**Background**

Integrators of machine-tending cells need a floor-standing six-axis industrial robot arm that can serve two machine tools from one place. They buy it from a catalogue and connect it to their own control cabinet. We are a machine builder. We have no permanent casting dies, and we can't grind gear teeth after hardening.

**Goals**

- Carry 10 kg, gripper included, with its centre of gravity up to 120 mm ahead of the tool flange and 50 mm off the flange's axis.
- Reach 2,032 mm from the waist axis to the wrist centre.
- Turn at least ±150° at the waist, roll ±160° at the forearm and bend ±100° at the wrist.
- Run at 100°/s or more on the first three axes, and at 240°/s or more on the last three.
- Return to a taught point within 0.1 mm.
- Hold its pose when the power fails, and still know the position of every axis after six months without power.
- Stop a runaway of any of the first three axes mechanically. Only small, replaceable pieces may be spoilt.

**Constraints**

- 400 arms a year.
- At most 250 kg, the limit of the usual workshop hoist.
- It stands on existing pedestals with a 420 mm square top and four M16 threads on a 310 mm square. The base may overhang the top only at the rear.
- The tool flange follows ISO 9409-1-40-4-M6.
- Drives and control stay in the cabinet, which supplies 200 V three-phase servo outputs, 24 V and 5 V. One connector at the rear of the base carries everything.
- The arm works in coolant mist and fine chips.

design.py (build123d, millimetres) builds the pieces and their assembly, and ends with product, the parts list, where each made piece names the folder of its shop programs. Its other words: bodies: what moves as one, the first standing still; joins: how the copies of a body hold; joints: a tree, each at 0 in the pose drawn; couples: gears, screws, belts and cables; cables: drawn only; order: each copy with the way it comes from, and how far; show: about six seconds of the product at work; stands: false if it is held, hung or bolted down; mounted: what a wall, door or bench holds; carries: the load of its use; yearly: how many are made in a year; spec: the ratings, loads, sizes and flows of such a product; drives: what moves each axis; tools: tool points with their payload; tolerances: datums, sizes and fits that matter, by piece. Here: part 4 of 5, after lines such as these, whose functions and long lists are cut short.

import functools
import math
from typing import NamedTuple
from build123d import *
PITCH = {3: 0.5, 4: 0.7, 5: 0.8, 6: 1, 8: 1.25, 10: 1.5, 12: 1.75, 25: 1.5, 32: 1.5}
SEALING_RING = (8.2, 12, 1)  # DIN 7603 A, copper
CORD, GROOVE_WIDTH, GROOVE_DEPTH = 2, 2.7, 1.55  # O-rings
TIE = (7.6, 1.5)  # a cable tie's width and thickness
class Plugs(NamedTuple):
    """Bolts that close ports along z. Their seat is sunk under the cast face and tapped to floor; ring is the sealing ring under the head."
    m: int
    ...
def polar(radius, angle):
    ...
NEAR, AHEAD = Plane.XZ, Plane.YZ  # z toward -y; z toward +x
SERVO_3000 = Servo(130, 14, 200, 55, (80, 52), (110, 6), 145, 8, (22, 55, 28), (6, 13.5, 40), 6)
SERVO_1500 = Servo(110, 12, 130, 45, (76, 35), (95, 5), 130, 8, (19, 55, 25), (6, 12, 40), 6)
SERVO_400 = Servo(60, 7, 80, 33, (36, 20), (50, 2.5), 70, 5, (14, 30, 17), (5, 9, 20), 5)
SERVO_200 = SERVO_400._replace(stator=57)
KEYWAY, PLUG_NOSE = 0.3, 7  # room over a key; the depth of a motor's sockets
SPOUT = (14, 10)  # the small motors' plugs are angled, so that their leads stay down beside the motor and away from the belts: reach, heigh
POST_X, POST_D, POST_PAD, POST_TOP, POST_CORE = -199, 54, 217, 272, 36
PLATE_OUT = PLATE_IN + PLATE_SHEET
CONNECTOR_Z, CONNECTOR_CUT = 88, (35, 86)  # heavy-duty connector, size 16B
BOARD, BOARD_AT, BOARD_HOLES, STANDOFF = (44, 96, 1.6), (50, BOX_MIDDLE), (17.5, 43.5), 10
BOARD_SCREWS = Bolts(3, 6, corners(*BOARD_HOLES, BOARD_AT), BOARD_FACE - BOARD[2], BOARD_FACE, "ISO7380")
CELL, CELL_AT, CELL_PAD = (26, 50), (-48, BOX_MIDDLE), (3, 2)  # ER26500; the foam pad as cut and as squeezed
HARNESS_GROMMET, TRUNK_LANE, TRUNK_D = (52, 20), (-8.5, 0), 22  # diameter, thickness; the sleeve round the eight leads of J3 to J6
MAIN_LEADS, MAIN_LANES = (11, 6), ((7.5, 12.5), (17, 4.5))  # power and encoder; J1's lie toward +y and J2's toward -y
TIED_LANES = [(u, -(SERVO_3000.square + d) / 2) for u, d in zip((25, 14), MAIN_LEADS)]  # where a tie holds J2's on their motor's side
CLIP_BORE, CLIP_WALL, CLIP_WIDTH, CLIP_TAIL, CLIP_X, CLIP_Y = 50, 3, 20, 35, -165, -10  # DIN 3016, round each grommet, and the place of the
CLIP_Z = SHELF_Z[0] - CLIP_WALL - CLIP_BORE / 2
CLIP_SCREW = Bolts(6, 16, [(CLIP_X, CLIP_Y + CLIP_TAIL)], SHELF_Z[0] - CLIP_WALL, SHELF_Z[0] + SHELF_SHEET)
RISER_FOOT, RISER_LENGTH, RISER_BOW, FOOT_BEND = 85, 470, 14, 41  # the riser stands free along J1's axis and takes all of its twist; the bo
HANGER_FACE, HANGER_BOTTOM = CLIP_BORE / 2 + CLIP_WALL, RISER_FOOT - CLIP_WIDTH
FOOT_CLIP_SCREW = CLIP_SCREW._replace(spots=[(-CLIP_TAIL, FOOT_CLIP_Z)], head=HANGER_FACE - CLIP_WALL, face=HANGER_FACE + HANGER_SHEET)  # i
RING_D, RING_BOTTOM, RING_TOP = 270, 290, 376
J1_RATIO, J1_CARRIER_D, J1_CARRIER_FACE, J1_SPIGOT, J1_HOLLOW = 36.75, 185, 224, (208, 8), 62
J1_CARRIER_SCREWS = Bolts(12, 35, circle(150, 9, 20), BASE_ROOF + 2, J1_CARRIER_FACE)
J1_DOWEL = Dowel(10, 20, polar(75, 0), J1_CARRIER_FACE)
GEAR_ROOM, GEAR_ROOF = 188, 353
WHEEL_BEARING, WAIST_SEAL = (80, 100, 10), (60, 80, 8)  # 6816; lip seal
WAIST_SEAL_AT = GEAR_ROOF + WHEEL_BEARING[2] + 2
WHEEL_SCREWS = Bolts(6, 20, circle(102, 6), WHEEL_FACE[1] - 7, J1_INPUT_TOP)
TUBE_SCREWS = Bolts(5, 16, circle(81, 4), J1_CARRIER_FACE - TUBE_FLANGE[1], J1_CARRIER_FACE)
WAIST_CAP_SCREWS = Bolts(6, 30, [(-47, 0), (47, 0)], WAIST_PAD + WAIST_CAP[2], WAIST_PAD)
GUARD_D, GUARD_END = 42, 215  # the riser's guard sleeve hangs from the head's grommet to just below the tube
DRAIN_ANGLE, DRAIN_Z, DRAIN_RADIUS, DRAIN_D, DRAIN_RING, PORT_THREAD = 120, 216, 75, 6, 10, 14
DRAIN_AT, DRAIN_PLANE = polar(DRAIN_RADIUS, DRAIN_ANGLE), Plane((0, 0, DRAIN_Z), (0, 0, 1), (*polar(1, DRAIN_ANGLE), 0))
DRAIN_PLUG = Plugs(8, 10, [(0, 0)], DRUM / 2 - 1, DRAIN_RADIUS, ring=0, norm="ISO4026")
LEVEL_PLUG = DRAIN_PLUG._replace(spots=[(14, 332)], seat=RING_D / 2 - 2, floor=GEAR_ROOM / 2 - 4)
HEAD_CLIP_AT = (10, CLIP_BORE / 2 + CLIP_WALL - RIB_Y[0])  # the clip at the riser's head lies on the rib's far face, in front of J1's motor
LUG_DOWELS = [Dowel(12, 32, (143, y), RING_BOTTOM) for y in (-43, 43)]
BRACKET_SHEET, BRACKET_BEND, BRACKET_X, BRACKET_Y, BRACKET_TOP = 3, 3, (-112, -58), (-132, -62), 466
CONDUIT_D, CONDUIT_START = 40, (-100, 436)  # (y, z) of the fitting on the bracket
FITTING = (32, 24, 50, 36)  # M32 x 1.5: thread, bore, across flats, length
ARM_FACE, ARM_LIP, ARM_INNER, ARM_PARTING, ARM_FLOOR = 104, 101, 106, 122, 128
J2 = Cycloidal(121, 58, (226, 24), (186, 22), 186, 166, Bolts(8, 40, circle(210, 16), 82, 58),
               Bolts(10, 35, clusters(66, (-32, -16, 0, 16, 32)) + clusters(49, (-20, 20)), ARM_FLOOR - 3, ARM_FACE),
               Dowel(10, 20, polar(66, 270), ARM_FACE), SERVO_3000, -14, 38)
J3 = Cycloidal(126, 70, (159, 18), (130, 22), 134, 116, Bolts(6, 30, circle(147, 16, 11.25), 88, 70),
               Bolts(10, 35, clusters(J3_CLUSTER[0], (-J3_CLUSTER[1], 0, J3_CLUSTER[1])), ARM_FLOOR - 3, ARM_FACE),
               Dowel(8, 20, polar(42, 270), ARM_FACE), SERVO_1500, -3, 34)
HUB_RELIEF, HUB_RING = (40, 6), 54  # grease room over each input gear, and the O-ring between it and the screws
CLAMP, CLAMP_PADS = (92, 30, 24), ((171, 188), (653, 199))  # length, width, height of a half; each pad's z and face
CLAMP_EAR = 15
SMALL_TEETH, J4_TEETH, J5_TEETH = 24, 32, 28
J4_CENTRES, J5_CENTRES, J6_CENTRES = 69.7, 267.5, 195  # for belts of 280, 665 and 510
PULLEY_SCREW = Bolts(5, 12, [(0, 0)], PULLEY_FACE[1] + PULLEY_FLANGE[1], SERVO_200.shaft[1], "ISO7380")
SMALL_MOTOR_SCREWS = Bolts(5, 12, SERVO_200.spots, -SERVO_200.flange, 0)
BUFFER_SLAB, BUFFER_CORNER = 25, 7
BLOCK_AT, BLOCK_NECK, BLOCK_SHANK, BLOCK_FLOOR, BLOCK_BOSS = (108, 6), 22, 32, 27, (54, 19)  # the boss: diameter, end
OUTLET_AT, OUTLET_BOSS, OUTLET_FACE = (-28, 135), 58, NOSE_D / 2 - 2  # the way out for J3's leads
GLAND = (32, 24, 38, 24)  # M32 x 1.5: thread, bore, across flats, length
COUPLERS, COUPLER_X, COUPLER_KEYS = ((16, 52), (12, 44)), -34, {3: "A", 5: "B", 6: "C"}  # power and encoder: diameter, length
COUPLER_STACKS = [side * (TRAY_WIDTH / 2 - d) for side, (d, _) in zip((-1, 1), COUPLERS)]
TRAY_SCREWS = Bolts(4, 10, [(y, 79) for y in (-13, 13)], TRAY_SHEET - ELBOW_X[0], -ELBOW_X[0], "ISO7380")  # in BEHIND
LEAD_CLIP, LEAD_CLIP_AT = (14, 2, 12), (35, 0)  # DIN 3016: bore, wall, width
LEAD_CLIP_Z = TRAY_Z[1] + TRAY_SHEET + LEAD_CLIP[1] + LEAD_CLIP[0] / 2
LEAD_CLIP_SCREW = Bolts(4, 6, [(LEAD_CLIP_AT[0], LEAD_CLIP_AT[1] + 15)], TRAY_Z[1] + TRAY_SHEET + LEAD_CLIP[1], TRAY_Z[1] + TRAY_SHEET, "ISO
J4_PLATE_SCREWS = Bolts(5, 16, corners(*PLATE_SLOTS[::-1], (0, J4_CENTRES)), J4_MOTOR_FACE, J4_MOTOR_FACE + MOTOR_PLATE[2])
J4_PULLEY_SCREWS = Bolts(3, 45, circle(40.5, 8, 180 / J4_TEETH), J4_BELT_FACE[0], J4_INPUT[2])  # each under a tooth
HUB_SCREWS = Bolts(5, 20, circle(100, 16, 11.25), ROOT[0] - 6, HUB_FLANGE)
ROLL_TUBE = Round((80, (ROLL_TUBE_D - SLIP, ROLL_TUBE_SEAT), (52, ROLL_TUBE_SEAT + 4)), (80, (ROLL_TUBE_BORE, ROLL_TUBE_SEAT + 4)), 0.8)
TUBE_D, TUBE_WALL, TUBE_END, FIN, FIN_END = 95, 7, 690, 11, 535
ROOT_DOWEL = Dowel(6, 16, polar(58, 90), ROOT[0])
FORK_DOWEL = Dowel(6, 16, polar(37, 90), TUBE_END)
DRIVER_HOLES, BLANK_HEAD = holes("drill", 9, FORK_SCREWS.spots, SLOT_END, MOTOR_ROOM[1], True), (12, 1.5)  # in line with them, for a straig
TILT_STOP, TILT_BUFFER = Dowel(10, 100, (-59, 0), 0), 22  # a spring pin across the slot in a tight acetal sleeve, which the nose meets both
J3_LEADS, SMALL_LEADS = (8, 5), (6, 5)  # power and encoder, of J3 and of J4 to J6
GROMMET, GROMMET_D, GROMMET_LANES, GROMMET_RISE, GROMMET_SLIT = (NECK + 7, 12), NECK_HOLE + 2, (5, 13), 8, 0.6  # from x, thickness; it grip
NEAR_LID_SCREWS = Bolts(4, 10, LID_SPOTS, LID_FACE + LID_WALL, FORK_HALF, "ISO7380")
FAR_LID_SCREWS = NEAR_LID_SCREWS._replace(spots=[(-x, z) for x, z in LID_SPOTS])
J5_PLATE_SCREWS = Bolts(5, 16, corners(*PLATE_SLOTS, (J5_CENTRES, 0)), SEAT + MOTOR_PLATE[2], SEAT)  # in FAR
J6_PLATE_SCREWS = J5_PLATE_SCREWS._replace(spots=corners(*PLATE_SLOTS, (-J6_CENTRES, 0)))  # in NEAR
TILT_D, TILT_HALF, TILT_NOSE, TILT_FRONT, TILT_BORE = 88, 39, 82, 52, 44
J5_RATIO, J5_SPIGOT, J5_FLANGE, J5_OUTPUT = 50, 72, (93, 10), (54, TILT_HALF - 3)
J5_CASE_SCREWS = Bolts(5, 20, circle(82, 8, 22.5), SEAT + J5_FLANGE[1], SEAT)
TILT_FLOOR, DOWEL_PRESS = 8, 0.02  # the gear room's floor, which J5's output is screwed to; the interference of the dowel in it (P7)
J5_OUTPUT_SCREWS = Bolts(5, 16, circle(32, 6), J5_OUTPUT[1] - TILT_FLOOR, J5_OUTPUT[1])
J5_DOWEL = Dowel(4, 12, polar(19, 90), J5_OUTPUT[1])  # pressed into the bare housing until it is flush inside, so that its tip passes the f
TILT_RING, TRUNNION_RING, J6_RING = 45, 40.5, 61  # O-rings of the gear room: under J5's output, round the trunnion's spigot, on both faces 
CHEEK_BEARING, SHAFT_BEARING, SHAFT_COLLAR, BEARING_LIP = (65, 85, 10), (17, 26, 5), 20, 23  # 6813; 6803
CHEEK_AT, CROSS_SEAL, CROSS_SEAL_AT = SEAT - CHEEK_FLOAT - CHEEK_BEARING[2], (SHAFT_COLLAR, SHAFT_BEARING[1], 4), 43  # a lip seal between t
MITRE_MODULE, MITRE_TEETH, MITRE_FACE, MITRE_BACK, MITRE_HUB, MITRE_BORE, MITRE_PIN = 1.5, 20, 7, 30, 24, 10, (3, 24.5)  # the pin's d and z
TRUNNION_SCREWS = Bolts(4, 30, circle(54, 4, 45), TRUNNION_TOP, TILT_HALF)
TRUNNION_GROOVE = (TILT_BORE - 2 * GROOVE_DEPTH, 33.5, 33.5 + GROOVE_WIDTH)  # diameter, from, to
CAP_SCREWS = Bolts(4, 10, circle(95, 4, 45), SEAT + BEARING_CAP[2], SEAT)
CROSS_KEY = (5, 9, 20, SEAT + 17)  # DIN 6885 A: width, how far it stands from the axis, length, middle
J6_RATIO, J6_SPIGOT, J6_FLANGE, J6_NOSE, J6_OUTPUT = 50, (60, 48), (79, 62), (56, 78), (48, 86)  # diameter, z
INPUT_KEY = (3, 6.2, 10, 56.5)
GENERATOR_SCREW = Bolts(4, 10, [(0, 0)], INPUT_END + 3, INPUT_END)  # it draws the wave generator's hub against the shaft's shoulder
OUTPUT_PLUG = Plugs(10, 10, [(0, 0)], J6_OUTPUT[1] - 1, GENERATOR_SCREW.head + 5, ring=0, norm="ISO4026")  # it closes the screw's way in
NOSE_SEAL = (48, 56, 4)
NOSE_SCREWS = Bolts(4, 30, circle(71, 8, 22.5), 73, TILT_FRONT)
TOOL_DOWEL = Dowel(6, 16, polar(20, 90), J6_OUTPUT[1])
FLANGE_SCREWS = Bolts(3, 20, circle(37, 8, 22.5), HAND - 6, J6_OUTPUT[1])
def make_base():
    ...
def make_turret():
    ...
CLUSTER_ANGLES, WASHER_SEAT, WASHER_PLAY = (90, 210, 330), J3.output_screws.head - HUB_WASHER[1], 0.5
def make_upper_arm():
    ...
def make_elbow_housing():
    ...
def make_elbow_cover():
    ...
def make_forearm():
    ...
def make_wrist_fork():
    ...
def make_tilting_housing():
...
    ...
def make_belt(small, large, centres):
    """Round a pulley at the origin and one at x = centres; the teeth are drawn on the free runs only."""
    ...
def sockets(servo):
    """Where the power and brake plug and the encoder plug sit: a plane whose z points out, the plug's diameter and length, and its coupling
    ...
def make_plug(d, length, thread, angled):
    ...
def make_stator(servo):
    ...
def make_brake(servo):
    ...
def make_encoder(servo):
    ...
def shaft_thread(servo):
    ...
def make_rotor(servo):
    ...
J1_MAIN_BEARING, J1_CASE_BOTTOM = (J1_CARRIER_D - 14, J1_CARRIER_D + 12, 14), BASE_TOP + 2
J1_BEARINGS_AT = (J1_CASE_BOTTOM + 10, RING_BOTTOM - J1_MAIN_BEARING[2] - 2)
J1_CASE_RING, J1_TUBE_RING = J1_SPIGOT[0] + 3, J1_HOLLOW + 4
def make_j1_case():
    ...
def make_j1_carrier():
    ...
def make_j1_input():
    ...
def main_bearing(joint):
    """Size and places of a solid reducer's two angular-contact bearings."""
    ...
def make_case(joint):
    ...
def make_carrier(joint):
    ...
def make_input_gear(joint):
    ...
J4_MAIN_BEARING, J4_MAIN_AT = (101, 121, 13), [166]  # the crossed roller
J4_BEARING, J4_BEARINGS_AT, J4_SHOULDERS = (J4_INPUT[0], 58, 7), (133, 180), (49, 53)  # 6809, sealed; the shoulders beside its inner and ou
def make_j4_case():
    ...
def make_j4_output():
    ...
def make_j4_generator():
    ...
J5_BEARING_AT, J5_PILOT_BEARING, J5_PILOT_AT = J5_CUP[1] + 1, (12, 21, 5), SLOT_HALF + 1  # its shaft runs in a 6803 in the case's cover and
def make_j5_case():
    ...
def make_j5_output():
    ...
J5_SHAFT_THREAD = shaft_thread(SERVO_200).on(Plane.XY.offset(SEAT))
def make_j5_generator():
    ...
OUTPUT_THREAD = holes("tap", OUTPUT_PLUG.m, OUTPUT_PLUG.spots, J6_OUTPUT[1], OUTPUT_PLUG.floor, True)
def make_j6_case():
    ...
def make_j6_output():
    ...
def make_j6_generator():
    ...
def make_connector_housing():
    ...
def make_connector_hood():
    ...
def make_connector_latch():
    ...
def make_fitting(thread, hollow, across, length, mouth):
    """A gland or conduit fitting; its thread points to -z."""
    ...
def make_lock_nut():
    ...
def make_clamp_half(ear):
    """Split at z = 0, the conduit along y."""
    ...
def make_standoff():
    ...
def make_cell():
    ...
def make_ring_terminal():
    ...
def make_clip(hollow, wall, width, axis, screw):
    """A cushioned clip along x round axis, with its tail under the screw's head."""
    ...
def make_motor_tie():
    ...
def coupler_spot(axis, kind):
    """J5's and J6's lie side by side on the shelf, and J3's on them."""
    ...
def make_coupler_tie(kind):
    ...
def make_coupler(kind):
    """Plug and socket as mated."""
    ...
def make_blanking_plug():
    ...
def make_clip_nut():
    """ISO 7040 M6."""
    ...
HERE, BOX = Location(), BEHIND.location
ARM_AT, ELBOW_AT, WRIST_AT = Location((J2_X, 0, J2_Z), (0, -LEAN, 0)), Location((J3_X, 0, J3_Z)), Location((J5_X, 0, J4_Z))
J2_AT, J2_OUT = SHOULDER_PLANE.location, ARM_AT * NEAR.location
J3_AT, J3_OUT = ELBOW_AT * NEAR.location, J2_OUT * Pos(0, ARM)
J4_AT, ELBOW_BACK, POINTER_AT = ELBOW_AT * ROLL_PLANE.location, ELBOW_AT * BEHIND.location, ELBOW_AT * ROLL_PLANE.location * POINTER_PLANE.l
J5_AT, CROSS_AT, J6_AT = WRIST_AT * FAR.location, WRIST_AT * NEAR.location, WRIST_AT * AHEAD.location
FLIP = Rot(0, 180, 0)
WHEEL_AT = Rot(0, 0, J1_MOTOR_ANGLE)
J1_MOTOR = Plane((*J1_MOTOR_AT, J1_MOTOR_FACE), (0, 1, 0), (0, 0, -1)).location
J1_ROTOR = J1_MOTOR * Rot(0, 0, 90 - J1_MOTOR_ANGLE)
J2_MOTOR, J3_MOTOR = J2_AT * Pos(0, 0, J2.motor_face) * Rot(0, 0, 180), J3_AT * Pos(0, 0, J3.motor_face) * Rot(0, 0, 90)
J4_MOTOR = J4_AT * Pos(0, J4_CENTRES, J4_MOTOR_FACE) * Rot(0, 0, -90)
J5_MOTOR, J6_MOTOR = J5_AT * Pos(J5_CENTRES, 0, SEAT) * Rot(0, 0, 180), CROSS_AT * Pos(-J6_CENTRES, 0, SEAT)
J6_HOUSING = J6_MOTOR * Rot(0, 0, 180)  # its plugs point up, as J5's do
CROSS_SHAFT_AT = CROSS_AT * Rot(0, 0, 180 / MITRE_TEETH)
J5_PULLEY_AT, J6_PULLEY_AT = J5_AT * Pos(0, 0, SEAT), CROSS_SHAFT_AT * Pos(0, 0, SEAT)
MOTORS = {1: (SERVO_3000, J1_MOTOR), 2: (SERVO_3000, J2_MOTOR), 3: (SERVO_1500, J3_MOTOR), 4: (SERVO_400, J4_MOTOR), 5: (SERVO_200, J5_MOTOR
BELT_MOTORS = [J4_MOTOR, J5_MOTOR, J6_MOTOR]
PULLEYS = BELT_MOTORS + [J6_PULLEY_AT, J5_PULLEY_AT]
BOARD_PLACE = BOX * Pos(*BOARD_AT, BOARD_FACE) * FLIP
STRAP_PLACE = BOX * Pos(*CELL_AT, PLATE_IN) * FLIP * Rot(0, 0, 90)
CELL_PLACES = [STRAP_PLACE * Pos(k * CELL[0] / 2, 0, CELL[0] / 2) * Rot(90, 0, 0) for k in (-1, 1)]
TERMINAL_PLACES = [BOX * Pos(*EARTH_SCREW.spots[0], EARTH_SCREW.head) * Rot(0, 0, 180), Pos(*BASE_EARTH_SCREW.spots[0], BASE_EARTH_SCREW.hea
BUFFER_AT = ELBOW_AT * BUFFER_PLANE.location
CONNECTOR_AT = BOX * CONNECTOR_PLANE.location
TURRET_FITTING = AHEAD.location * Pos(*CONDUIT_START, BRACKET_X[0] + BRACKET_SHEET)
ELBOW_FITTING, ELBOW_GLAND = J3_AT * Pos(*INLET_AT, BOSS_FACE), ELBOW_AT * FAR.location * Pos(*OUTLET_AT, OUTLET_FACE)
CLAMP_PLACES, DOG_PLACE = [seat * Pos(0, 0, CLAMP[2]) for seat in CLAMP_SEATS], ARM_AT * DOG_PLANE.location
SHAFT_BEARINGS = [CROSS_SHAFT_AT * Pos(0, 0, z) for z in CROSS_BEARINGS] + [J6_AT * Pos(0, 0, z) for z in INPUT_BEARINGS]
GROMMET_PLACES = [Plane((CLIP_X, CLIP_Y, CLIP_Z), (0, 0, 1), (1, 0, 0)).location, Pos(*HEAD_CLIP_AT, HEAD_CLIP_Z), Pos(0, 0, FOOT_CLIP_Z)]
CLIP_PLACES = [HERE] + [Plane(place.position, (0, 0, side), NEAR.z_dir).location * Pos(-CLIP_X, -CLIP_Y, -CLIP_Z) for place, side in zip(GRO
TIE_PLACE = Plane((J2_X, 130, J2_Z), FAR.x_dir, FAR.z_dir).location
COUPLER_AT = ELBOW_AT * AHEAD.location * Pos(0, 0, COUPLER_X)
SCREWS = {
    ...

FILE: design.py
    "Waist cap screw": [(WAIST_CAP_SCREWS, HERE)], "Port plug": [(DRAIN_PLUG, DRAIN_PLANE.location)], "Level plug": [(LEVEL_PLUG, NEAR.location)],
    "Shelf screw": [(TRAY_SCREWS, ELBOW_BACK)], "Lead clip screw": [(LEAD_CLIP_SCREW, ELBOW_AT)], "Generator screw": [(GENERATOR_SCREW, J6_AT)], "Output plug": [(OUTPUT_PLUG, J6_AT)],
    "Motor plate screw": [(J4_PLATE_SCREWS, J4_AT), (J5_PLATE_SCREWS, J5_AT), (J6_PLATE_SCREWS, CROSS_AT)],
    "Small motor screw": [(SMALL_MOTOR_SCREWS, place) for place in BELT_MOTORS], "Pulley screw": [(PULLEY_SCREW, place) for place in PULLEYS],
    "J5 case screw": [(J5_CASE_SCREWS, J5_AT)], "J5 output screw": [(J5_OUTPUT_SCREWS, J5_AT)], "Trunnion screw": [(TRUNNION_SCREWS, CROSS_AT)], "Bearing cap screw": [(CAP_SCREWS, CROSS_AT)],
    "Wrist plug": [(Plugs(6, 8, [(0, 0)], side * (TILT_D / 2 - 1), 0, ring=0, norm="ISO4026"), WRIST_AT) for side in (1, -1)],
    "Nose screw": [(NOSE_SCREWS, J6_AT)], "Flange screw": [(FLANGE_SCREWS, J6_AT)], "Wrist cover screw": [(NEAR_LID_SCREWS, CROSS_AT), (FAR_LID_SCREWS, J5_AT)],
}


def screws(name):
    return [frame * Pos(*spot, group.head) * (FLIP if group.way > 0 else HERE) * make_screw(group.norm, group.m, group.length) for group, frame in SCREWS[name] for spot in group.spots]


def sealing_rings():
    return [frame * Pos(*spot, min(group.head, group.seat)) * make_ring(*SEALING_RING, 0) for group, frame in SCREWS["Grease plug"] for spot in group.spots]


def dowel(pin, frame, sunk=None):
    return frame * Pos(*pin.spot, pin.face - (sunk or pin.length / 2)) * make_dowel(pin.d, pin.length)


def o_ring(bore_d, frame, face, way):
    """In the middle of its groove."""
    return frame * Pos(0, 0, face + way * GROOVE_DEPTH / 2) * make_o_ring(bore_d)


def placed(piece, places):
    return [place * piece for place in places]


def plugs(kind, *axes):
    return [MOTORS[n][1] * sockets(MOTORS[n][0])[kind][0].location * make_plug(*sockets(MOTORS[n][0])[kind][1:], n > 3) for n in axes]


def main_bearings(size, places, frame):
    return placed(make_ring(*size), [frame * Pos(0, 0, z) for z in places])


if __name__ == "__main__":
    assembly = Compound(children=[
        HERE * make_base(),  # Base-1
        Pos(POST_X, 0) * make_stop_post(),  # Stop post-1
        Pos(POST_X, 0) * make_post_buffer(),  # Post buffer-1
        BOX * make_box_gasket(),  # Box gasket-1
        BOX * make_connector_plate(),  # Connector plate-1
        CONNECTOR_AT * make_connector_housing(),  # Connector housing-1
        CONNECTOR_AT * make_connector_hood(),  # Connector hood-1
        *placed(make_connector_latch(), [CONNECTOR_AT, CONNECTOR_AT * Rot(0, 0, 180)]),  # Connector latch
        *placed(make_standoff(), [BOX * Pos(*spot, PLATE_OUT) * FLIP for spot in BOARD_SCREWS.spots]),  # Standoff
        BOARD_PLACE * make_battery_board(),  # Battery board-1
        *placed(make_cell(), CELL_PLACES),  # Cell
        STRAP_PLACE * Pos(0, 0, CELL[0] - (CELL_PAD[0] - CELL_PAD[1]) / 2) * make_cell_pad(),  # Cell pad-1
        STRAP_PLACE * make_cell_strap(),  # Cell strap-1
        *placed(make_ring_terminal(), TERMINAL_PLACES),  # Earth terminal
        HERE * make_harness_bracket(),  # Harness bracket-1
        HERE * make_harness_hanger(),  # Harness hanger-1
        *placed(make_clip(CLIP_BORE, CLIP_WALL, CLIP_WIDTH, (CLIP_Y, CLIP_Z), CLIP_SCREW), CLIP_PLACES),  # Harness clip
        *placed(make_harness_grommet(), GROMMET_PLACES),  # Harness grommet
        *placed(make_clip_nut(), [frame * Pos(*screw.spots[0], screw.face) for screw, frame in ((CLIP_SCREW, HERE), (FOOT_CLIP_SCREW, NEAR.location))]),  # Clip nut
        # J1
        HERE * make_j1_carrier(),  # J1 carrier-1
        HERE * make_j1_case(),  # J1 case-1
        WHEEL_AT * make_j1_input(),  # J1 input sleeve-1
        *main_bearings(J1_MAIN_BEARING, J1_BEARINGS_AT, HERE),  # J1 main bearing
        dowel(J1_DOWEL, HERE),  # Dowel 10-1
        HERE * make_waist_tube(),  # Waist tube-1
        o_ring(J1_TUBE_RING, HERE, J1_CARRIER_FACE, 1),  # Waist tube O-ring-1
        o_ring(J1_CASE_RING, HERE, RING_BOTTOM, -1),  # J1 case O-ring-1
        o_ring(DRAIN_RING, Pos(*DRAIN_AT), J1_CARRIER_FACE, 1),  # Port O-ring-1
        WHEEL_AT * make_centre_gear(),  # Centre gear-1
        Pos(0, 0, GEAR_ROOF) * make_inner_ring(WHEEL_BEARING, 2),  # Gear bearing inner-1
        Pos(0, 0, GEAR_ROOF) * make_outer_ring(WHEEL_BEARING, 2),  # Gear bearing outer-1
        Pos(0, 0, WAIST_SEAL_AT) * make_lip_seal(*WAIST_SEAL),  # Waist seal-1
        HERE * make_turret(),  # Turret-1
        HERE * make_stop_lug(),  # Stop lug-1
        *[dowel(pin, HERE) for pin in LUG_DOWELS],  # Lug dowel
        HERE * make_waist_cap(),  # Waist cap-1
        HERE * make_waist_bush(),  # Waist bush-1
        TIE_PLACE * make_motor_tie(),  # Motor tie-1
        *placed(make_stator(SERVO_3000), [J1_MOTOR, J2_MOTOR]),  # Main motor stator
        *placed(make_rotor(SERVO_3000), [J1_ROTOR, J2_MOTOR]),  # Main motor rotor
        *placed(make_brake(SERVO_3000), [J1_MOTOR, J2_MOTOR]),  # Main motor brake
        *placed(make_encoder(SERVO_3000), [J1_MOTOR, J2_MOTOR]),  # Main motor encoder
        *[o_ring(SERVO_3000.pilot[0] + 3, place, 0, -1) for place in (J1_MOTOR, J2_MOTOR)],  # Main motor O-ring
        *plugs(0, 1, 2),  # Main power plug
        *plugs(1, 1, 2),  # Main encoder plug
        J1_ROTOR * make_j1_pinion(),  # J1 pinion-1
        J1_ROTOR * make_pinion_washer(),  # Pinion washer-1
        HERE * make_conduit_bracket(),  # Conduit bracket-1
        *placed(make_fitting(*FITTING, CONDUIT_D), [TURRET_FITTING, ELBOW_FITTING]),  # Conduit fitting
        TURRET_FITTING * Pos(0, 0, -BRACKET_SHEET) * FLIP * make_lock_nut(),  # Lock nut-1
        # J2 and the upper arm
        J2_AT * make_case(J2),  # J2 case-1
        J2_OUT * make_carrier(J2),  # J2 carrier-1
        J2_MOTOR * make_input_gear(J2),  # J2 input gear-1
        *main_bearings(*main_bearing(J2), J2_AT),  # J2 main bearing
        o_ring(J2.spigot[0] + 3, J2_AT, J2.seat, 1),  # J2 case O-ring-1
        *[o_ring(HUB_RING, frame, ARM_FACE, 1) for frame in (J2_OUT, J3_OUT)],  # Hub O-ring
        dowel(J2.dowel, J2_OUT),  # Dowel 10-2
        ARM_AT * make_upper_arm(),  # Upper arm-1
        DOG_PLACE * make_stop_dog(),  # Stop dog-1
        DOG_PLACE * make_j2_buffer(),  # J2 buffer-1

        *placed(make_hub_washer(), [J3_OUT * Rot(0, 0, angle - 90) for angle in CLUSTER_ANGLES]),  # Hub washer
        *placed(make_clamp_half(CLAMP[2]), [place * FLIP for place in CLAMP_PLACES]),  # Clamp foot
        *placed(make_clamp_half(CLAMP_EAR), CLAMP_PLACES),  # Clamp cap
        # J3 and the elbow
        J3_AT * make_case(J3),  # J3 case-1
        J3_OUT * make_carrier(J3),  # J3 carrier-1
        J3_MOTOR * make_input_gear(J3),  # J3 input gear-1
        *main_bearings(*main_bearing(J3), J3_AT),  # J3 main bearing
        o_ring(J3.spigot[0] + 3, J3_AT, J3.seat, 1),  # J3 case O-ring-1
        dowel(J3.dowel, J3_OUT),  # Dowel 8-1
        J3_MOTOR * make_stator(SERVO_1500),  # J3 motor stator-1
        J3_MOTOR * make_rotor(SERVO_1500),  # J3 motor rotor-1
        J3_MOTOR * make_brake(SERVO_1500),  # J3 motor brake-1
        J3_MOTOR * make_encoder(SERVO_1500),  # J3 motor encoder-1
        o_ring(SERVO_1500.pilot[0] + 3, J3_MOTOR, 0, -1),  # J3 motor O-ring-1
        *plugs(0, 3),  # J3 power plug
        *plugs(1, 3),  # J3 encoder plug
        ELBOW_AT * make_elbow_housing(),  # Elbow housing-1
        ELBOW_BACK * make_elbow_gasket(),  # Elbow gasket-1
        ELBOW_BACK * make_elbow_cover(),  # Elbow cover-1
        BUFFER_AT * Pos(*BLOCK_AT) * make_stop_block(),  # Stop block-1
        *placed(make_j3_buffer(), [BUFFER_AT, BUFFER_AT * Pos(0, 0, BUFFER_SLAB)]),  # J3 buffer
        ELBOW_GLAND * make_fitting(*GLAND, GLAND[1]),  # Cable gland-1
        ELBOW_AT * make_lead_shelf(),  # Lead shelf-1
        ELBOW_AT * make_clip(*LEAD_CLIP, (LEAD_CLIP_AT[1], LEAD_CLIP_Z), LEAD_CLIP_SCREW),  # Lead clip-1
        COUPLER_AT * Pos(*coupler_spot(3, 0)) * make_coupler(0),  # J3 power coupler-1
        COUPLER_AT * Pos(*coupler_spot(5, 0)) * make_coupler(0),  # J5 power coupler-1
        COUPLER_AT * Pos(*coupler_spot(6, 0)) * make_coupler(0),  # J6 power coupler-1
        COUPLER_AT * Pos(*coupler_spot(3, 1)) * make_coupler(1),  # J3 encoder coupler-1
        COUPLER_AT * Pos(*coupler_spot(5, 1)) * make_coupler(1),  # J5 encoder coupler-1
        COUPLER_AT * Pos(*coupler_spot(6, 1)) * make_coupler(1),  # J6 encoder coupler-1
        COUPLER_AT * Pos(COUPLER_STACKS[0], 0) * make_coupler_tie(0),  # Power coupler tie-1
        COUPLER_AT * Pos(COUPLER_STACKS[1], 0) * make_coupler_tie(1),  # Encoder coupler tie-1
        # J4 and the forearm
        J4_MOTOR * make_stator(SERVO_400),  # J4 motor stator-1
        J4_MOTOR * make_rotor(SERVO_400),  # J4 motor rotor-1
        J4_MOTOR * make_brake(SERVO_400),  # J4 motor brake-1
        J4_MOTOR * make_encoder(SERVO_400),  # J4 motor encoder-1
        *plugs(0, 4, 5, 6),  # Small power plug
        *plugs(1, 4, 5, 6),  # Small encoder plug
        *placed(make_motor_plate(), BELT_MOTORS),  # Motor plate
        *placed(make_small_pulley(), PULLEYS[:4]),  # Small pulley
        *placed(make_pulley_flange(), PULLEYS),  # Pulley flange
        J4_MOTOR * make_belt(SMALL_TEETH, J4_TEETH, J4_CENTRES),  # J4 belt-1
        J4_AT * make_j4_pulley(),  # J4 pulley-1
        J4_AT * make_j4_case(),  # J4 case-1
        J4_AT * make_j4_output(),  # J4 output-1
        J4_AT * make_j4_generator(),  # J4 wave generator-1
        *main_bearings(J4_MAIN_BEARING, J4_MAIN_AT, J4_AT),  # J4 main bearing
        *placed(make_inner_ring(J4_BEARING, 1), [J4_AT * Pos(0, 0, z) for z in J4_BEARINGS_AT]),  # J4 input bearing inner
        *placed(make_outer_ring(J4_BEARING, 1), [J4_AT * Pos(0, 0, z) for z in J4_BEARINGS_AT]),  # J4 input bearing outer
        POINTER_AT * make_zero_pointer(),  # Zero pointer-1
        J4_AT * make_j4_hub(),  # J4 hub-1
        J4_AT * make_roll_tube(),  # Roll tube-1
        *[dowel(pin, J4_AT) for pin in (ROOT_DOWEL, FORK_DOWEL)],  # Dowel 6
        J4_AT * make_forearm(),  # Forearm-1
        # J5
        WRIST_AT * make_wrist_fork(),  # Wrist fork-1
        J6_AT * make_lead_grommet(),  # Lead grommet-1
        *placed(make_blanking_plug(), [J6_AT * Pos(spot) for spot in DRIVER_HOLES.spots]),  # Blanking plug
        CROSS_AT * Pos(*TILT_STOP.spot, -TILT_STOP.length / 2) * make_spring_pin(TILT_STOP.d, TILT_STOP.length),  # J5 stop pin-1
        CROSS_AT * Pos(*TILT_STOP.spot) * make_j5_buffer(),  # J5 buffer-1
        *placed(make_stator(SERVO_200), [J5_MOTOR, J6_HOUSING]),  # Wrist motor stator
        *placed(make_rotor(SERVO_200), [J5_MOTOR, J6_MOTOR]),  # Wrist motor rotor
        *placed(make_brake(SERVO_200), [J5_MOTOR, J6_HOUSING]),  # Wrist motor brake
        *placed(make_encoder(SERVO_200), [J5_MOTOR, J6_HOUSING]),  # Wrist motor encoder
        J5_MOTOR * make_belt(SMALL_TEETH, J5_TEETH, J5_CENTRES),  # J5 belt-1
        J5_PULLEY_AT * make_j5_pulley(),  # J5 pulley-1
        J5_AT * make_j5_case(),  # J5 case-1
        J5_AT * make_j5_output(),  # J5 output-1
        J5_AT * make_j5_generator(),  # J5 wave generator-1
        J5_AT * Pos(0, 0, J5_BEARING_AT) * make_inner_ring(SHAFT_BEARING, 1),  # J5 input bearing inner-1
        J5_AT * Pos(0, 0, J5_BEARING_AT) * make_outer_ring(SHAFT_BEARING, 1),  # J5 input bearing outer-1
        J5_AT * Pos(0, 0, J5_PILOT_AT) * make_inner_ring(J5_PILOT_BEARING, 1),  # J5 pilot bearing inner-1
        J5_AT * Pos(0, 0, J5_PILOT_AT) * make_outer_ring(J5_PILOT_BEARING, 1),  # J5 pilot bearing outer-1
        dowel(J5_DOWEL, J5_AT, TILT_FLOOR),  # Dowel 4-1
        o_ring(TILT_RING, J5_AT, J5_OUTPUT[1], -1),  # J5 output O-ring-1
        WRIST_AT * make_tilting_housing(),  # Tilting housing-1
        CROSS_AT * make_trunnion(),  # Trunnion-1
        CROSS_AT * Pos(0, 0, sum(TRUNNION_GROOVE[1:]) / 2) * make_o_ring(TRUNNION_RING),  # Trunnion O-ring-1
        CROSS_AT * Pos(0, 0, CROSS_SEAL_AT) * make_lip_seal(*CROSS_SEAL),  # Cross shaft seal-1
        CROSS_AT * Pos(0, 0, CHEEK_AT) * make_inner_ring(CHEEK_BEARING),  # Cheek bearing inner-1
        CROSS_AT * Pos(0, 0, CHEEK_AT) * make_outer_ring(CHEEK_BEARING),  # Cheek bearing outer-1
        CROSS_AT * make_bearing_cap(),  # Bearing cap-1
        *placed(make_wrist_gasket(), [CROSS_AT, CROSS_AT * Rot(180, 0, 0)]),  # Wrist gasket
        *placed(make_wrist_cover(), [CROSS_AT, CROSS_AT * Rot(180, 0, 0)]),  # Wrist cover
        # J6
        J6_MOTOR * make_belt(SMALL_TEETH, SMALL_TEETH, J6_CENTRES),  # J6 belt-1
        CROSS_SHAFT_AT * make_cross_shaft(),  # Cross shaft-1
        CROSS_SHAFT_AT * make_key(*CROSS_KEY),  # Cross shaft key-1
        CROSS_AT * make_circlip(),  # Circlip-1
        *placed(make_inner_ring(SHAFT_BEARING), SHAFT_BEARINGS),  # Shaft bearing inner
        *placed(make_outer_ring(SHAFT_BEARING), SHAFT_BEARINGS),  # Shaft bearing outer
        *placed(make_mitre_gear(), [CROSS_SHAFT_AT, J6_AT]),  # Mitre gear
        *placed(make_spring_pin(MITRE_PIN[0], MITRE_HUB), [place * Plane(PIN_HOLE.spots[0], z_dir=PIN_HOLE.way).location for place in (CROSS_SHAFT_AT, J6_AT)]),  # Mitre pin
        J6_AT * make_input_shaft(),  # Input shaft-1
        J6_AT * make_key(*INPUT_KEY),  # Input shaft key-1
        J6_AT * make_input_sleeve(),  # Input sleeve-1
        J6_AT * make_j6_case(),  # J6 case-1
        *[o_ring(J6_RING, J6_AT, *face) for face in ((TILT_FRONT, 1), (J6_FLANGE[1], -1))],  # J6 case O-ring
        J6_AT * make_j6_output(),  # J6 output-1
        J6_AT * make_j6_generator(),  # J6 wave generator-1
        J6_AT * make_nose_cap(),  # Nose cap-1
        J6_AT * Pos(0, 0, J6_NOSE[1]) * make_lip_seal(*NOSE_SEAL),  # Nose seal-1
        dowel(TOOL_DOWEL, J6_AT),  # Dowel 6-3
        J6_AT * make_tool_flange(),  # Tool flange-1
        # screws
        *sealing_rings(),  # Sealing ring
        *screws("Post screw"),  # Post screw
        *screws("Plate screw"),  # Plate screw
        *screws("Connector screw"),  # Connector screw
        *screws("Board screw"),  # Board screw
        *screws("Strap screw"),  # Strap screw
        *screws("Earth screw"),  # Earth screw
        *screws("Harness bracket screw"),  # Harness bracket screw
        *screws("Clip screw"),  # Clip screw
        *screws("Rib clip screw, thread lock"),  # Rib clip screw, thread lock
        *screws("Hanger screw, thread lock"),  # Hanger screw, thread lock
        *screws("J1 carrier screw"),  # J1 carrier screw
        *screws("J1 case screw"),  # J1 case screw
        *screws("Waist tube screw"),  # Waist tube screw
        *screws("Centre gear screw"),  # Centre gear screw
        *screws("Pinion screw"),  # Pinion screw
        *screws("Lug screw"),  # Lug screw
        *screws("Bracket screw"),  # Bracket screw
        *screws("Motor screw"),  # Motor screw
        *screws("Grease plug"),  # Grease plug
        *screws("Inspection plug"),  # Inspection plug
        *screws("J2 case screw"),  # J2 case screw
        *screws("J3 case screw"),  # J3 case screw
        *screws("Arm screw"),  # Arm screw
        *screws("Input gear screw"),  # Input gear screw
        *screws("Clamp screw"),  # Clamp screw
        *screws("Dog screw"),  # Dog screw
        *screws("Buffer screw"),  # Buffer screw
        *screws("Sight plug"),  # Sight plug
        *screws("Elbow cover screw"),  # Elbow cover screw
        *screws("J4 case screw"),  # J4 case screw
        *screws("J4 pulley screw"),  # J4 pulley screw
        *screws("Gauge plug"),  # Gauge plug
        *screws("Pointer screw"),  # Pointer screw
        *screws("Hub screw"),  # Hub screw
        *screws("Roll tube screw"),  # Roll tube screw
        *screws("Forearm screw"),  # Forearm screw
        *screws("Fork screw"),  # Fork screw
        *screws("Waist cap screw"),  # Waist cap screw
        *screws("Port plug"),  # Port plug
        *screws("Level plug"),  # Level plug
        *screws("Shelf screw"),  # Shelf screw
        *screws("Lead clip screw"),  # Lead clip screw
        *screws("Generator screw"),  # Generator screw
        *screws("Output plug"),  # Output plug
        *screws("Motor plate screw"),  # Motor plate screw
        *screws("Small motor screw"),  # Small motor screw
        *screws("Pulley screw"),  # Pulley screw
        *screws("J5 case screw"),  # J5 case screw
        *screws("J5 output screw"),  # J5 output screw
        *screws("Trunnion screw"),  # Trunnion screw
        *screws("Bearing cap screw"),  # Bearing cap screw
        *screws("Wrist plug"),  # Wrist plug
        *screws("Nose screw"),  # Nose screw
        *screws("Flange screw"),  # Flange screw
        *screws("Wrist cover screw"),  # Wrist cover screw
    ])


# ================================================================ the harness
def point(place, *local):
    return (place * Pos(*local)).position


def way(place, *local):
    return (point(place, *local) - place.position).normalized()


def route(body, place, *stations):
    """Stations of a cable's way, each x, y, z and its heading in that frame."""
    return [(body, point(place, *s[:3]), way(place, *s[3:])) for s in stations]


def strand(stations, first, u, v):
    """One lead of a bundle: it lies u along first and v across it, and keeps its place round the bends."""
    across, heading, out = Vector(first), stations[0][2], []
    for body, at, new in stations:
        if heading.cross(new).length > 1e-6:
            across = across.rotate(Axis((0, 0, 0), heading.cross(new)), heading.get_angle(new))
        heading = new
        out.append((body, at + across * u + heading.cross(across) * v, heading))
    return out


def eased(stations):
    """Joins each station to the next by two tangent arcs."""
    out = stations[:1]
    for (body, start, first), (after, end, last) in zip(stations, stations[1:]):
        chord, along, apart = end - start, (end - start).dot(first + last), 2 * (1 - first.dot(last))
        leg = chord.length ** 2 / (along + math.sqrt(along ** 2 + apart * chord.length ** 2))
        a, b = start + first * leg, end - last * leg
        out += [(body, (a + b) / 2, (b - a).normalized()), (after, end, last)]
    return out


def cable(d, finish, stations):
    return {"d": d, "finish": finish, "through": [[body, [round(v, 2) for v in at], [round(v, 3) for v in heading]] for body, at, heading in stations]}


def into_plug(body, axis, kind):
    servo, place = MOTORS[axis]
    plane, _, length, _ = sockets(servo)[kind]
    return route(body, place * plane.location, (0, *SPOUT, 0, -1, 0) if axis > 3 else (0, 0, length, 0, 0, -1))


def straight(body, place, at, length):
    """Through a grip of that length, along its z."""
    return route(body, place, *[(*at, end * length / 2, 0, 0, 1) for end in (-1, 1)])


INSERT = -(PLATE_OUT - 14)
# The conduit's elbow loop is 730 long, so that it can keep three diameters' radius over all of J3's range
CONDUIT = (route("turret", TURRET_FITTING, (0, 0, FITTING[3] - 20, 0, 0, 1))
           + route("turret", HERE, (33, -131, 415, 0.81, -0.57, -0.14), (110, -186, 424, 0.81, -0.47, 0.36))
           + route("upper arm", HERE, (179, -224, 499, 0.38, -0.15, 0.91), (186, -224, 595, -0.22, 0.18, 0.96))
           + route("upper arm", CLAMP_PLACES[0], (0, -20, 0, 0, 1, 0), (0, 20, 0, 0, 1, 0))
           + eased(route("upper arm", J2_OUT, (0, 566, 196, 0, 1, 0)) + route("upper arm", CLAMP_PLACES[1], (0, -15, 0, 0, 1, 0), (0, 15, 0, 0, 1, 0))
                   + route("upper arm", ELBOW_AT, (14, -326, -73, -0.16, -0.99, 0.04), (-19, -420, -22, -0.3, -0.53, 0.79))
                   + route("elbow", ELBOW_AT, (-37, -438, 73, -0.02, 0.19, 0.98), (-20, -361, 167, 0.2, 0.92, 0.35), (-8, -238, 183, 0.09, 0.99, 0.11))
                   + route("elbow", ELBOW_FITTING, (0, 0, FITTING[3], 0, 0, -1)))
           + route("elbow", ELBOW_FITTING, (0, 0, FITTING[3] - 12, 0, 0, -1)))
# The loop in the base lies still, and lets the plate come out 120 mm for the cells.
LOOP = (route("base", HERE, (INSERT, 0, CONNECTOR_Z + 18, 1, 0, 0)) + straight("base", GROMMET_PLACES[0], (0, 0), HARNESS_GROMMET[1])
        + route("base", HERE, (-70, 45, 100, 0.54, 0.77, -0.35), (39, 113, 36, 0.99, 0, 0.11), (97, 55, 31, -0.01, -1, -0.08), (FOOT_BEND, 0, HANGER_BOTTOM - FOOT_BEND, -1, 0, 0)))
GUARD = route("turret", HERE, (0, 0, GUARD_END, 0, 0, 1), (0, 0, WAIST_CAP_SCREWS.head, 0, 0, 1), (*HEAD_CLIP_AT, RISER_FOOT + RISER_LENGTH, 0, 0, 1))
RISER = (route("base", HERE, (0, 0, HANGER_BOTTOM, 0, 0, 1))
         + eased(route("base", HERE, (0, 0, RISER_FOOT, 0, 0, 1), (0, RISER_BOW, (RISER_FOOT + GUARD_END) / 2, 0, 0, 1), (0, 0, GUARD_END, 0, 0, 1)))
         + GUARD[1:2] + straight("turret", GROMMET_PLACES[1], (0, 0), HARNESS_GROMMET[1]))


def through_waist(u, v):
    """One lane of the grommets, from the connector to the riser's head."""
    return strand(LOOP, (0, 0, 1), u, v) + strand(RISER, (1, 0, 0), u, v)


WRAP = route("turret", HERE, (-53, 8, 482, -0.92, 0.12, -0.38), (-112, -12, 466, -0.66, -0.5, -0.56), (-143, -68, 438, -0.2, -0.97, -0.1))
# From the riser's head the trunk loops back down behind the rib, in front of J1's motor
SLEEVE = (through_waist(*TRUNK_LANE) + route("turret", HERE, (2, -29, 626, 0, -0.97, 0.24), (-22, -75, 585, -0.36, 0.24, -0.9), (-28, -39, 550, 0.16, 0.89, -0.43))
          + WRAP + route("turret", TURRET_FITTING, (0, 0, -4, 0, 0, 1)))
TRUNK = SLEEVE + CONDUIT + route("elbow", ELBOW_FITTING, (0, 0, -8, 0, 0, -1))
POWER, SIGNAL = "dark grey rubber", "grey rubber"
FAN = (145, 295, 280, 265, 245, 225, 195, 215)  # how the trunk's leads spread inside the elbow


def waist_lead(axis, kind, before, after=()):
    """A lead of J1 or J2: up through the waist beside the trunk, and on to its plug; J2's pass under the tie on their motor."""
    tie = straight("turret", TIE_PLACE, TIED_LANES[kind], 2 * TIE[0]) if axis == 2 else []
    return cable(MAIN_LEADS[kind], (POWER, SIGNAL)[kind], through_waist(*main_lane(axis, kind)) + route("turret", HERE, *before) + tie + route("turret", HERE, *after) + into_plug("turret", axis, kind))


def arm_lead(slot, d, kind, branch):
    """A lead that shares the trunk and the conduit. In the elbow it turns along the wall by its slot's angle; branch is its way on from there."""
    shared = strand(TRUNK, (0, 1, 0), *(polar(7.6, 360 * slot / 7 - 3) if slot < 7 else (0, 0)))
    radius, (x, z) = max(3 * d, 19), polar(1, FAN[slot])
    turned = route("elbow", Pos(shared[-1][1]), (radius * x, radius, radius * z, x, 0, z))
    return cable(d, (POWER, SIGNAL)[kind], shared[:-1] + eased(shared[-1:] + turned + branch))


def from_coupler(axis, kind):
    return route("elbow", COUPLER_AT, (*coupler_spot(axis, kind), COUPLERS[kind][1] / 2, 0, 0, 1))


def j3_tail(kind):
    """From its coupler out through the gland, to the motor."""
    (x, z), plug = (-OUTLET_AT[0], OUTLET_AT[1] + (-3.5, 4.5)[kind]), into_plug("elbow", 3, kind)
    return cable(J3_LEADS[kind], (POWER, SIGNAL)[kind], eased(from_coupler(3, kind) + route("elbow", ELBOW_AT, (x, (26, 56)[kind], z, 0, 1, 0), (x, OUTLET_FACE + GLAND[3], z, 0, 1, 0)) + plug))


def j4_branch(kind):
    plug = into_plug("elbow", 4, kind)
    x, _, z = plug[0][1] - ELBOW_AT.position
    return route("elbow", ELBOW_AT, (x + 23, -39, z + (6, -3)[kind], -1, 0, (-0.5, 0.3)[kind])) + plug


def to_coupler(axis, kind):
    """A lead runs back under or beside J4's motor, and turns down into its coupler."""
    (y, level), back = coupler_spot(axis, kind), COUPLER_X - COUPLERS[kind][1] / 2
    beside, top = (-35, level + 46) if (axis, kind) == (3, 0) else (y, level + 40)
    turn_down = (back - math.hypot(y - beside, top - level) / 2, (y + beside) / 2, (top + level) / 2, 0, y - beside, level - top)
    return route("elbow", ELBOW_AT, (back, beside, top, -1, 0, 0), turn_down, (back, y, level, 1, 0, 0))


def wrist_lead(axis, kind):
    """From its coupler through the clip, the roll tube and the neck's grommet, over the motors and down into its plug, 26 mm from the belts."""
    side = -1 if axis == 5 else 1
    u, v, lane = side * 3, (3, -3)[kind], side * GROMMET_LANES[kind]  # its place among the four, which make a quarter turn in the forearm
    plug = into_plug("forearm", axis, kind)[0][1] - WRIST_AT.position
    clip = straight("elbow", ELBOW_AT * AHEAD.location * Pos(0, 0, LEAD_CLIP_AT[0]), (LEAD_CLIP_AT[1] - v, LEAD_CLIP_Z + u), LEAD_CLIP[2])
    return cable(SMALL_LEADS[kind], (POWER, SIGNAL)[kind], eased(from_coupler(axis, kind) + clip + route("elbow", J4_AT, (-v, u, ROLL_TUBE.outside[0] + 6, 0, 0, 1)))
                 + route("forearm", J4_AT, (0.8 * (u - v), 0.8 * (u + v), 250, 0, 0, 1), (u, v, 400, 0, 0, 1), (lane, GROMMET_RISE, TUBE_END, 0, 0, 1))
                 + route("forearm", WRIST_AT, (sum(GROMMET), lane, GROMMET_RISE, 1, 0, 0), (-322, lane, 19 + kind, 0.66, 0, 0.75), *([(plug.X - 26, lane, 40 + 7 * kind, 1, 0, 0)] if plug.X > -280 else []),
                         (plug.X, side * 24 + lane / 2, 38, 0, side, -0.1)) + into_plug("forearm", axis, kind))


BOARD_CELLS, BOARD_OUTPUTS = [(-8, 30), (8, 30)], [(x, y) for y in (-6, -18, -30) for x in (-8, 8)]  # its sockets: JST XH for the cells and PH for the encoders, so that no plug enters a wrong one
BOARD_PLUG = BOARD[2] + 7


def from_board(spot):
    return route("base", BOARD_PLACE, (*spot, BOARD_PLUG, 0, 0, 1))


# Supply, all from the cabinet through the base's connector:
#   six inverter outputs, 3 x 200 V: J1, J2 16 A rated, 48 A peak (4 x 2.5 mm2); J3 8 A, 24 A peak (4 x 1.5); J4 2.8 A, 8.4 A peak, J5, J6 1.6 A, 4.8 A peak (4 x 0.5)
#   24 V brake outputs, one an axis: 0.9 A on J1, J2, 0.7 A on J3, 0.3 A on J4 to J6; each brake's pair runs in its motor's power lead
#   5 V, 0.15 A for each encoder, with its RS-485 pair, in a shielded lead to that axis's drive
#   3.6 V, 50 uA for each encoder while the power is off: two cells, through the battery board, joined to each encoder lead at the connector
#   protective earth: a lead to the connector plate and one to the base, each on bare metal under its own screw; a core in each power lead earths its motor and the casting under it
# Every lead is gripped on both sides of each twist: by the riser's two grommets at J1, the conduit's fittings and clamps at J2 and J3, the shelf's clip and the neck's grommet at J4.
# All twelve leads of the main loom are PUR robot cable, rated for a torsion of +-360 degrees a metre; in the riser they lie greased and untied.
# The looms go in made up and tested; grommets, conduit, fittings and gland are slit or divisible, and close round them.
#   The main loom goes up the waist before its cap is on, and is clipped untwisted with J1 at zero. It enters the elbow with couplers and J4's small plugs only, one after another, and they turn between wall and motor.
#   J3's two tails go in through the gland, couplers first. The wrist's leads are clipped to the shelf on the bench, and go through the roll tube plugs first, once J4's belt is on.
# The stop buttons and the fence switch act in the cabinet, on two channels: they take the drives' torque away and drop the brakes.
CABLES = [
    cable(CONDUIT_D, "black plastic", CONDUIT),
    cable(TRUNK_D, "black fabric", SLEEVE), cable(32, "grey plastic", WRAP),  # the braided sleeve, and its spiral wrap behind the rib
    cable(GUARD_D, "black fabric", GUARD),  # the guard sleeve of coated fabric, tied at its top only, so that the leads twist freely in it
    waist_lead(1, 0, [(62, 23, 632, 0.99, 0, 0.1), (108, 62, 634, 0.05, 0.98, 0.2), (105, 212, 626, 0, 1, -0.1), (66, 256, 612, -1, 0, 0)]),
    waist_lead(1, 1, [(32, 8, 640, 0.2, 0.05, 0.98), (75, 32, 745, 0.3, 0.3, 0.9), (68, 80, 795, -0.6, 0.8, 0)]),
    waist_lead(2, 0, [(50, 6, 612, 0.89, 0.45, 0), (83, 24, 575, 0, 0, -1), (83, 24, 505, 0, 0, -1), (113, 43, 468, 0.8, 0.6, 0)], [(112, 205, 468, -0.9, 0.43, -0.05), (26, 236, 504, -0.1, 0.1, 1)]),
    waist_lead(2, 1, [(48, 10, 598, 0.9, 0.43, 0), (69, 20, 575, 0, 0, -1), (69, 20, 505, 0, 0, -1), (122, 36, 450, 0.85, 0.5, 0.1)], [(172, 360, 478, 0, 1, 0), (180, 405, 505, 0.1, 0, 1)]),
    *[arm_lead((7, 1)[kind], d, kind, to_coupler(3, kind)) for kind, d in enumerate(J3_LEADS)], j3_tail(0), j3_tail(1),
    *[arm_lead((6, 0)[kind], d, kind, j4_branch(kind)) for kind, d in enumerate(SMALL_LEADS)],
    *[arm_lead(slot, SMALL_LEADS[kind], kind, to_coupler(axis, kind)) for slot, axis, kind in ((5, 5, 0), (4, 6, 0), (3, 5, 1), (2, 6, 1))],
    *[wrist_lead(axis, kind) for axis in (5, 6) for kind in (0, 1)],
    *[cable(2.5, "red plastic", from_board(spot) + route("base", HERE, (-224, -8, (76, 138)[k], 0, 1, 0)) + route("base", place, (0, 0, -CELL[1] / 2, 0, 0, 1)))
      for k, (spot, place) in enumerate(zip(BOARD_CELLS, CELL_PLACES))],
    *[cable(2.5, "red plastic", from_board(spot) + route("base", HERE, (INSERT, -11 + 4.4 * k, CONNECTOR_Z - 32, -1, 0, 0))) for k, spot in enumerate(BOARD_OUTPUTS)],
    *[cable(3.5, "green plastic", route("base", place, (16, 0, -1, 0.8, 0, -0.6)) + route("base", HERE, *stations, (INSERT, y, CONNECTOR_Z + 36, -1, 0, 0))) for place, y, stations in
      ((TERMINAL_PLACES[0], -10, [(-226, -22, 145, 0, 0, -1)]), (TERMINAL_PLACES[1], -14.5, [(-70, -50, 140, 0, 0, -1), (-120, -50, 80, -1, 0, 0), (-200, -38, 118, -0.85, 0.35, 0.35)]))],
]


# ================================================================ the product
ORANGE, BLACK = "#f0741a paint", "#111111 paint"

IRON, CAST_ALU, ALU, MILD, C45, ALLOY, NBR = "ductile iron", "aluminium A356", "aluminium 6061-T6", "mild steel S235", "steel C45", "alloy steel 42CrMo4", "rubber NBR"
# J1's gears are finish-hobbed from quenched and tempered bar, so that no quench distorts their teeth: the flanks bear 390 MPa at the rated torque and 580 at the peak
MADE = {
    "Base": (IRON, BLACK), "Turret": (IRON, ORANGE), "Upper arm": (CAST_ALU, ORANGE), "Elbow housing": (CAST_ALU, ORANGE), "Elbow cover": (CAST_ALU, ORANGE),
    "Forearm": (CAST_ALU, ORANGE), "Wrist fork": (CAST_ALU, ORANGE), "Tilting housing": (CAST_ALU, ORANGE), "Wrist cover": ("ABS", "#3a3a3c plastic"),
    "Stop post": (C45, "blackened steel"), "Stop lug": (C45, ORANGE), "Stop dog": (MILD, "blackened steel"), "Stop block": (MILD, "blackened steel"),
    "Post buffer": (NBR, "black rubber"), "J2 buffer": (NBR, "black rubber"), "J3 buffer": (NBR, "black rubber"), "Lead grommet": (NBR, "black rubber"),
    "Box gasket": (NBR, "black rubber"), "Elbow gasket": (NBR, "black rubber"), "Wrist gasket": ("foam", "black foam"), "Cell pad": ("foam", "grey foam"),
    "Connector plate": (MILD, BLACK), "Conduit bracket": (MILD, BLACK), "Zero pointer": (MILD, BLACK), "Cell strap": ("steel DC01", "zinc steel"),
    "Harness bracket": (MILD, "zinc steel"), "Motor plate": (MILD, "zinc steel"), "Bearing cap": (MILD, "zinc steel"), "Pulley flange": (MILD, "zinc steel"), "Pinion washer": (MILD, "blackened steel"),
    "Battery board": ("FR4", "green"), "Centre gear": (ALLOY, "steel"), "J1 pinion": (ALLOY, "steel"), "Waist tube": (C45, "blackened steel"),
    "J4 hub": (C45, ORANGE), "Roll tube": ("acetal (POM)", "white plastic"),
    "Small pulley": (ALU, "aluminium"), "J4 pulley": (ALU, "aluminium"), "J5 pulley": (ALU, "aluminium"),
    "Trunnion": (C45, "blackened steel"), "Cross shaft": (ALLOY, "steel"), "Input shaft": (ALLOY, "steel"), "Input sleeve": (C45, "blackened steel"),
    "Nose cap": (ALU, ORANGE), "Tool flange": (C45, "blackened steel"),
    "Waist cap": (ALU, BLACK), "Harness grommet": (NBR, "black rubber"), "Hub washer": (C45, ORANGE), "Lead shelf": (MILD, "zinc steel"), "J5 buffer": ("acetal (POM)", "black plastic"),
    "Harness hanger": (MILD, "zinc steel"), "Waist bush": ("acetal (POM)", "black plastic"),
}


def threads(*groups):
    return [{"male": False, "d": g.d, "pitch": PITCH[g.d], "from": list(s), "to": list(s + g.way * g.depth)} for g in groups for s in g.spots]


def bought(name, grams, finish="steel", *groups, material="steel"):
    return {"bought": name, "grams": grams, "finish": finish, "material": material, **({"threads": threads(*groups)} if groups else {})}


def motor(name, servo, what, grams):
    power, signal = ({"male": False, "d": d, "pitch": 1, "from": list(plane.origin), "to": list(plane.offset(-PLUG_NOSE).origin)} for plane, _, _, d in sockets(servo))
    tapped = {"rotor": threads(shaft_thread(servo)), **({"brake": [power], "encoder": [signal]} if servo.square > 100 else {"brake": [power, signal]})}
    return {f"{name} {part}": {**bought(f"AC servo motor {what}, 3000 rpm, 200 V, with shaft seal, 24 V holding brake and 17-bit absolute encoder", g, "steel" if part == "rotor" else BLACK),
                               **({"threads": tapped[part]} if part in tapped else {})} for part, g in zip(("stator", "rotor", "brake", "encoder"), grams)}


def male(d, pitch, length):
    return {"threads": [{"male": True, "d": d, "pitch": pitch, "from": [0, 0, 0], "to": [0, 0, -length]}]}


def plug_pair(name, servo, amps, grams, finish, material):
    kinds = (("power", f"6 poles, 250 V, {amps} A peak"), ("encoder", "8 poles, shielded"))
    return {f"{name} {kind} plug": {**bought(f"keyed plug M{d}, {poles}" if servo.square > 100 else f"keyed angled plug for a 60 flange servo, {poles}", g, finish, material=material), **male(d, 1, PLUG_NOSE - 1)}
            for (kind, poles), (*_, d), g in zip(kinds, sockets(servo), grams)}


def ring_name(bore_d):
    return {"bought": f"ORING {bore_d}x{CORD}"}


def lip_seal(size, grams):
    return bought("radial shaft seal {} x {} x {}, NBR".format(*size), grams, "black rubber", material=NBR)


def bearing(name, kind, size, grams):
    what = "{}, {} x {} x {}".format(kind, *size)
    return {f"{name} inner": bought(what, 0.35 * grams), f"{name} outer": bought(what, 0.65 * grams)}


J1_UNIT, J2_UNIT, J3_UNIT = (f"cycloidal reducer {what}" for what in ("100C, hollow, 36.75:1, 980 Nm", "125N, 121:1, 1225 Nm", "42N, 126:1, 412 Nm"))
J4_UNIT = "sealed strain wave unit with crossed roller (65 kN static) and a hollow input shaft in two ball bearings, size 32, 50:1, 76 Nm"
J5_UNIT = "strain wave unit with crossed roller and an input shaft in two ball bearings, size 20, 50:1, 33 Nm"
J6_UNIT = "strain wave reducer with crossed roller, size 17, 50:1, 21 Nm"
COUPLER_INSERTS = {"power": ("6 poles with leading earth, 250 V, 12 A, 25 A peak", 24), "encoder": ("8 poles, shielded, 30 V, 2 A", 9)}  # and grams; each feeds one motor, and J3's draws the most: 8 A, 24 A peak
CONNECTOR, CLAMP_NAME = "heavy-duty connector 16B for rear mounting, 500 V, four modules (6 contacts for 50 A peak, 12 for 25 A peak, 12 brake, 24 signal), with latches, hood and gland", "conduit clamp for 40 mm, polyamide"
BOUGHT = {
    **motor("Main motor", SERVO_3000, "3 kW, 9.55 Nm, 130 flange", (8200, 2800, 1900, 400)), **motor("J3 motor", SERVO_1500, "1.5 kW, 4.8 Nm, 110 flange", (4200, 1400, 1100, 300)),
    **motor("J4 motor", SERVO_400, "400 W, 1.27 Nm, 60 flange", (900, 330, 420, 50)), **motor("Wrist motor", SERVO_200, "200 W, 0.64 Nm, 60 flange", (590, 240, 420, 50)),
    "J1 case": bought(J1_UNIT, 7200, BLACK), "J1 carrier": bought(J1_UNIT, 9400, "steel", J1_CARRIER_SCREWS.tapped(), TUBE_SCREWS.tapped()),
    "J1 input sleeve": bought(J1_UNIT, 1500, "steel", WHEEL_SCREWS.tapped(14)), "J1 main bearing": bought(J1_UNIT, 700),
    "J2 case": bought(J2_UNIT, 4200, ORANGE), "J2 carrier": bought(J2_UNIT, 8400, "steel", J2.output_screws.tapped()), "J2 input gear": bought(J2_UNIT, 540), "J2 main bearing": bought(J2_UNIT, 380),
    "J3 case": bought(J3_UNIT, 1750, ORANGE), "J3 carrier": bought(J3_UNIT, 3600, "steel", J3.output_screws.tapped()), "J3 input gear": bought(J3_UNIT, 410), "J3 main bearing": bought(J3_UNIT, 270),
    "J4 case": bought(J4_UNIT, 1750, ORANGE), "J4 output": bought(J4_UNIT, 1600, "blackened steel", HUB_SCREWS.tapped()), "J4 wave generator": bought(J4_UNIT, 720, "steel", J4_PULLEY_SCREWS.tapped()),
    "J4 main bearing": bought(J4_UNIT, 350), "J4 input bearing inner": bought(J4_UNIT, 14), "J4 input bearing outer": bought(J4_UNIT, 26),
    **{f"J5 {name} bearing {ring}": bought(J5_UNIT, grams) for name, both_rings in (("input", (3, 5)), ("pilot", (2, 4))) for ring, grams in zip(("inner", "outer"), both_rings)},
    "J5 case": bought(J5_UNIT, 500), "J5 output": bought(J5_UNIT, 360, "steel", J5_OUTPUT_SCREWS.tapped()), "J5 wave generator": bought(J5_UNIT, 130, "steel", J5_SHAFT_THREAD),
    "J6 case": bought(J6_UNIT, 320, ORANGE), "J6 output": bought(J6_UNIT, 290, "steel", FLANGE_SCREWS.tapped(), OUTPUT_THREAD), "J6 wave generator": bought(J6_UNIT, 85),
    **bearing("Gear bearing", "deep groove ball bearing 6816-2RS", WHEEL_BEARING, 150), **bearing("Cheek bearing", "deep groove ball bearing 6813-2RS", CHEEK_BEARING, 130),
    "Shaft bearing inner": {"bought": "BEARING 6803"}, "Shaft bearing outer": {"bought": "BEARING 6803"},
    "Waist seal": lip_seal(WAIST_SEAL, 28), "Nose seal": lip_seal(NOSE_SEAL, 5), "Cross shaft seal": lip_seal(CROSS_SEAL, 1.5),
    "Waist tube O-ring": ring_name(J1_TUBE_RING), "J1 case O-ring": ring_name(J1_CASE_RING), "Main motor O-ring": ring_name(SERVO_3000.pilot[0] + 3), "J3 motor O-ring": ring_name(SERVO_1500.pilot[0] + 3),
    **{f"{name} case O-ring": ring_name(j.spigot[0] + 3) for name, j in (("J2", J2), ("J3", J3))}, "Hub O-ring": ring_name(HUB_RING),
    "Port O-ring": ring_name(DRAIN_RING), "J5 output O-ring": ring_name(TILT_RING), "Trunnion O-ring": ring_name(TRUNNION_RING), "J6 case O-ring": ring_name(J6_RING),
    "Sealing ring": bought("sealing ring DIN 7603 A 8 x 12 x 1", 0.5, "copper", material="copper"),
    **{f"J{n} belt": bought(f"toothed belt HTD {length}-5M-10", round(length / 28), "black rubber", material="rubber CR") for n, length in ((4, 280), (5, 665), (6, 510))},
    "Mitre gear": bought("mitre gear, module 1.5, 20 teeth, hardened, 10 bore with cross hole", 55),
    "Mitre pin": bought(f"slotted spring pin ISO 8752 {MITRE_PIN[0]} x {MITRE_HUB}", 0.8, "blackened steel", material="spring steel"),
    "Cross shaft key": bought("parallel key DIN 6885 A 5 x 5 x 20", 3.7), "Input shaft key": bought("parallel key DIN 6885 A 3 x 3 x 10", 0.65),
    "Circlip": {**bought("circlip DIN 472 26 x 1.2", 1.25, "blackened steel", material="spring steel"), "flexible": True},
    **{f"Dowel {pin.d}": {"bought": f"ISO2338 {pin.d}x{pin.length}"} for pin in (J1_DOWEL, J3.dowel, ROOT_DOWEL, J5_DOWEL)},
    "Lug dowel": bought("hardened dowel pin ISO 8734 {0.d} x {0.length}".format(LUG_DOWELS[0]), 28),
